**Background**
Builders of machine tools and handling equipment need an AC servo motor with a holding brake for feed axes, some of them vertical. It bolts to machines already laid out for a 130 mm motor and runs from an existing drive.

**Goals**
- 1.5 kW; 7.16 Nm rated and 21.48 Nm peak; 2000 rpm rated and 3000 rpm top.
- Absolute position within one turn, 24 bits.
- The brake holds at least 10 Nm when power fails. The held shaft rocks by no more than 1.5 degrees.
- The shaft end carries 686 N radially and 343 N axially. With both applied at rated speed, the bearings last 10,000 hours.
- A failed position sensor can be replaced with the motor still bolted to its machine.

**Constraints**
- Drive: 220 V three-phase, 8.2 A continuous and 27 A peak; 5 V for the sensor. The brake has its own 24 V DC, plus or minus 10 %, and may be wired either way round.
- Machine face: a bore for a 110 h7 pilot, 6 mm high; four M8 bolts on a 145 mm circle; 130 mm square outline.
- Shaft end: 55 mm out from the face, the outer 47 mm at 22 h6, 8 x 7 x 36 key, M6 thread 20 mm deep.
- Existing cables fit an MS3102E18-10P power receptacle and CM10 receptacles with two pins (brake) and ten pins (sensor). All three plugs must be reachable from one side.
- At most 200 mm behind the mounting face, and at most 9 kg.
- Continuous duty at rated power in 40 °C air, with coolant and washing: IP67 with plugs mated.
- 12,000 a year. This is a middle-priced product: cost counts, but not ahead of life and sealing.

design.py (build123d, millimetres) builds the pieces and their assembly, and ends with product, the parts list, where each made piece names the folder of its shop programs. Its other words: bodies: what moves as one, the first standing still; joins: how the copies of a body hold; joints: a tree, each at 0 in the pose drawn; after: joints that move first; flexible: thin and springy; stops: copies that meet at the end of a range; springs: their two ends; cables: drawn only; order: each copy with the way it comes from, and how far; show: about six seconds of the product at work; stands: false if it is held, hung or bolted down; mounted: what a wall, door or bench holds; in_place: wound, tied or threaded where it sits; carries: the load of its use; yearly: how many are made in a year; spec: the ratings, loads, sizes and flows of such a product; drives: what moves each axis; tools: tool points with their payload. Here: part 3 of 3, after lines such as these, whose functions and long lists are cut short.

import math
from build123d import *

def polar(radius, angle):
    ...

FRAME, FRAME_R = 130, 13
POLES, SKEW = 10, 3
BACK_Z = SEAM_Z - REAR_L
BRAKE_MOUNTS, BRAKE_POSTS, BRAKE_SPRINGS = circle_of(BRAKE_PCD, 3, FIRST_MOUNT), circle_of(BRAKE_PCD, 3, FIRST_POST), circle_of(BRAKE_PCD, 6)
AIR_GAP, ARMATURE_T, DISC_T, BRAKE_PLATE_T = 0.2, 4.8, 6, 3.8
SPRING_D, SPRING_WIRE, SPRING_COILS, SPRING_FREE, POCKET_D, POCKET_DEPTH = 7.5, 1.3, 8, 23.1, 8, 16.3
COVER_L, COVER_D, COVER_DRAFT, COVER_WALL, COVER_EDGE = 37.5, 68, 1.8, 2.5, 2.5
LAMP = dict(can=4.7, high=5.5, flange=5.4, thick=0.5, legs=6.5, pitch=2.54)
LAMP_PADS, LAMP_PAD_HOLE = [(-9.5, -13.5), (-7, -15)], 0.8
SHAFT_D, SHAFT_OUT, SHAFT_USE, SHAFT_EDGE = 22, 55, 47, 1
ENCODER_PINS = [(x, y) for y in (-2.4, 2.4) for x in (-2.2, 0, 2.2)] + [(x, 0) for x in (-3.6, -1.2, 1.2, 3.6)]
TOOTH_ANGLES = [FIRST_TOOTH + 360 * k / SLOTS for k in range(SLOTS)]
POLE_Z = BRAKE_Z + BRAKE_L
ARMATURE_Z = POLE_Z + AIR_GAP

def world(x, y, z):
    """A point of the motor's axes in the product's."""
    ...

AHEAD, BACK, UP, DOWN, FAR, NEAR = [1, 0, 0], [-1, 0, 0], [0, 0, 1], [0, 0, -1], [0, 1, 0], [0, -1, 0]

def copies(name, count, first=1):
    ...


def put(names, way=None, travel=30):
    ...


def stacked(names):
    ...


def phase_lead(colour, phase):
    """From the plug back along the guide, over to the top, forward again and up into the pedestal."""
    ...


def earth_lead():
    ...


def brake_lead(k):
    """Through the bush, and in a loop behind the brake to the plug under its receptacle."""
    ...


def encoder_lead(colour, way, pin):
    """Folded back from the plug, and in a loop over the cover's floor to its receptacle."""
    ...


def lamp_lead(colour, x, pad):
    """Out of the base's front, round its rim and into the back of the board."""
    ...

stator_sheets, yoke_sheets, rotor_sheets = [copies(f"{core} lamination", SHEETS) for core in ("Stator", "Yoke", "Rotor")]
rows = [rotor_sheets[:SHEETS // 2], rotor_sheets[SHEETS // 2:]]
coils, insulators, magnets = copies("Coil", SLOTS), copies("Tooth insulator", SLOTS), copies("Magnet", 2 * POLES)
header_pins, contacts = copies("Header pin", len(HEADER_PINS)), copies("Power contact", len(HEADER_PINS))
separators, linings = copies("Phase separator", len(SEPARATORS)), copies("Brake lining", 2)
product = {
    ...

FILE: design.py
    "springs": [{"copy": f"Brake spring-{k + 1}", "from": ["frame", world(*xy, POLE_Z - POCKET_DEPTH)], "to": ["armature", world(*xy, ARMATURE_Z)]}
                for k, xy in enumerate(BRAKE_SPRINGS)],
    "drives": [{"joint": "shaft", "by": [coils[0], magnets[0]], "rated": 7.16, "peak": 21.48, "speed": 18000, "brake": True}],
    "tools": [{"on": "Shaft-1", "at": world(0, 0, SHAFT_OUT - SHAFT_USE / 2), "payload_kg": 70}],
    # Rails, all from the servo drive's cabinet, which also holds the 20 A breaker, the fuses and the stop button that cuts the first two:
    #   220 V three-phase, 8.2 A rated, 27 A peak: power receptacle A, B, C - 1.5 mm2 red, white, black - keyed plug - wiring ring - twelve coils in star
    #   24 V DC, 0.9 A, through the drive's brake relay: brake receptacle - keyed plug - two yellow leads - brake coil; without it the springs brake
    #   5 V DC, 0.2 A: encoder receptacle - red, black, with the RS-485 pair and the shield - keyed plug - encoder board - two leads - lamp
    #   earth: power receptacle D - green-yellow 1.5 mm2 - lug, spring washer and screw of its own in the rear housing
    # The winding is guarded by the drive's thermal model, which sums the square of the current and trips at 20 A after 8 s and at 27 A after 4 s,
    # when the copper has gained 22 K of the 55 K left to class F. The thermistor on the encoder board guards the encoder and sees a lack of cooling.
    "cables": [
        *[phase_lead(colour, k) for k, colour in enumerate(("red", "white", "black"))],
        earth_lead(),
        brake_lead(0), brake_lead(1),
        *[encoder_lead(colour, way, ENCODER_PINS[k]) for colour, way, k in (("red", 2, 0), ("black", 1, 1), ("blue", 0, 2), ("orange", -1, 8), ("grey", -2, 9))],
        lamp_lead("red", LAMP["pitch"] / 2, LAMP_PADS[0]), lamp_lead("black", -LAMP["pitch"] / 2, LAMP_PADS[1]),
    ],
    "order": [
        *[{"group": f"bobbin {k}", "steps": [put(bobbin), {"put": [coil], "in_place": "wound"}]} for k, (bobbin, coil) in enumerate(zip(insulators, coils), 1)],
        {"group": "yoke", "steps": stacked(yoke_sheets)},
        {"group": "header", "steps": [put("Power header-1"), put(header_pins, AHEAD)]},
        {"group": "stator", "steps": [
            *stacked(stator_sheets), *[put(f"@bobbin {k}", [0, *polar(1, angle)], 20) for k, angle in enumerate(TOOTH_ANGLES, 1)],
            put("@yoke", AHEAD, 55), put(separators, BACK, 60), put("Wiring ring-1", BACK), put("@header", BACK)]},
        # once it is potted, the housing goes back to the lathe for its spigots' seats, and is painted
        {"group": "housed stator", "steps": [put("Stator housing-1"), put("@stator", BACK, 70), {"put": ["Potting-1"], "in_place": "poured"}]},
        {"group": "front core", "steps": [*stacked(rows[0]), put(magnets[:POLES], BACK)]},
        {"group": "rear core", "steps": [*stacked(rows[1]), put(magnets[POLES:], BACK)]},
        {"group": "rotor", "steps": [
            put("Shaft-1"), put("Balance ring-1", BACK, 145), put("@front core", BACK, 145), put("@rear core", BACK, 125),
            put("Balance ring-2", BACK, 105), {"put": ["Magnet band-1"], "in_place": "wound"}, put("Hub key-1", FAR, 15),
            put("Brake hub-1", BACK, 90), put("Circlip-2", BACK, 70), put(["Rear bearing outer ring-1", "Rear bearing inner ring-1"], BACK, 40)]},
        {"group": "lined disc", "steps": [put("Friction disc-1"), put(linings[0], BACK), put(linings[1], AHEAD)]},
        {"group": "brake", "steps": [
            put("Brake body-1"), put("Lead bush-1", BACK), put("Brake coil-1", AHEAD), put(copies("Brake spring", 6), AHEAD), put("Armature-1", AHEAD),
            put(copies("Brake spacer", 3), AHEAD), put("@lined disc", AHEAD), put("Brake plate-1", AHEAD), put(copies("Plate screw", 3), AHEAD),
            put("Lead guide-1", AHEAD, 45), put(copies("Guide screw", 2), AHEAD)]},
        {"group": "brake inlet", "steps": [put("Brake receptacle-1"), put("Brake socket-1", DOWN), put("Brake plug-1", DOWN)]},
        {"group": "power plug", "steps": [put("Power plug-1"), put(contacts, BACK)]},
        # the power receptacle comes with its leads, whose plug and lug drop through the port
        {"group": "rear end", "steps": [
            put("Rear housing-1"), put("Power gasket-1", UP), put("Power receptacle-1", UP, 40), put(copies("Power screw", 4), UP, 45),
            put("Earth lug-1", AHEAD, 70), put("Earth washer-1", AHEAD, 70), put("Earth screw-1", AHEAD, 75), put("Wave spring-1", AHEAD, 75),
            put("@brake", AHEAD, 60), put(copies("Brake screw", 3), AHEAD, 70),
            put("Signal gasket-1", UP), put("@brake inlet", UP, 40), put(copies("Signal screw", 4), UP, 45), put("Rear O-ring-1", AHEAD, 10)]},
        {"group": "encoder spindle", "steps": [
            put("Encoder hub-1"), put(["Encoder bearing outer ring-2", "Encoder bearing inner ring-2"], AHEAD), put("Encoder spacer-1", AHEAD),
            put("Encoder wave spring-1", AHEAD), put(["Encoder bearing outer ring-1", "Encoder bearing inner ring-1"], AHEAD)]},
        # once closed, the encoder is turned against a reference, and its board stores the error that is left
        {"group": "encoder", "steps": [
            put("Encoder base-1"), put(copies("Board pin", 2), BACK), put("@encoder spindle", BACK),
            put("Encoder lamp-1", AHEAD), put("Code disc-1", BACK), put("Encoder leaf-1", AHEAD),
            put(copies("Base screw", 4), AHEAD), put("Encoder board-1", BACK), put("Encoder socket-1", BACK), put(copies("Board screw", 3), BACK)]},
        {"group": "cover", "steps": [
            put("Encoder cover-1"), put("Signal gasket-2", UP), put("Encoder receptacle-1", UP), put(copies("Signal screw", 4, 5), UP)]},
        put("Front flange-1"),
        put(["Front bearing outer ring-1", "Front bearing inner ring-1"], BACK),
        put("Bearing keeper-1", BACK), put(copies("Keeper screw", 3), BACK),
        put("@rotor", BACK, 90), put("Circlip-1", AHEAD, 65), put("Front O-ring-1", BACK, 145),
        put("@housed stator", BACK, 155), put(copies("Spring washer", 4), AHEAD), put(copies("Front screw", 4), AHEAD, 45),

        # The power plug is pushed home with the rear end held 50 off. The end then slides on with no press: the bearing enters its seat 12 from home
        # and guides it; the spline, whose disc was clamped on a mandrel, follows at 8 as the shaft is turned, and the spigot at 5.
        put("@power plug", BACK, 20), put("@rear end", BACK, 100), put(copies("Spring washer", 4, 5), BACK, 65), put(copies("Rear screw", 4), BACK, 90),
        put("Encoder shim-1", BACK), put("@encoder", BACK), put("Hub screw-1", BACK), put(copies("Leaf screw", 2), BACK, 40), put("Encoder plug-1", UP, 20),
        put("Cover O-ring-1", BACK, 40), put("@cover", BACK, 45), put(copies("Cover screw", 4), BACK, 50),
        put("Oil seal-1", AHEAD, 65), put("Shaft key-1", FAR, 15), put("Key screw-1", FAR, 20),
        put("Label-1", NEAR, 10), put("Label-2", FAR, 10), put(["Power cap-1", *copies("Signal cap", 2)], UP),
    ],
    "show": [{"move": {"brake": AIR_GAP}, "seconds": 0.5}, {"move": {"shaft": 1080}, "seconds": 2.5}, {"move": {"shaft": 900}, "seconds": 0.8},
             {"move": {"shaft": 0}, "seconds": 2}, {"move": {"brake": 0}, "seconds": 0.5}],
    "stands": False,
    "mounted": ["Front flange-1"],
    "carries": [{"on": ["Shaft-1"], "newtons": 686}],
    "spec": {
        "size": [SHAFT_OUT - BACK_Z + COVER_L, FRAME, None], "grams": 7400, "volts": 220, "watts": 1500, "ip": 67,
        "mates": [["Front flange-1", "PCD 145"]],
        "loads": [{"on": "Shaft-1", "newtons": 343, "way": BACK, "at": world(0, 0, SHAFT_OUT)}, {"joint": "shaft", "newton_metres": 21.48}],
    },
}
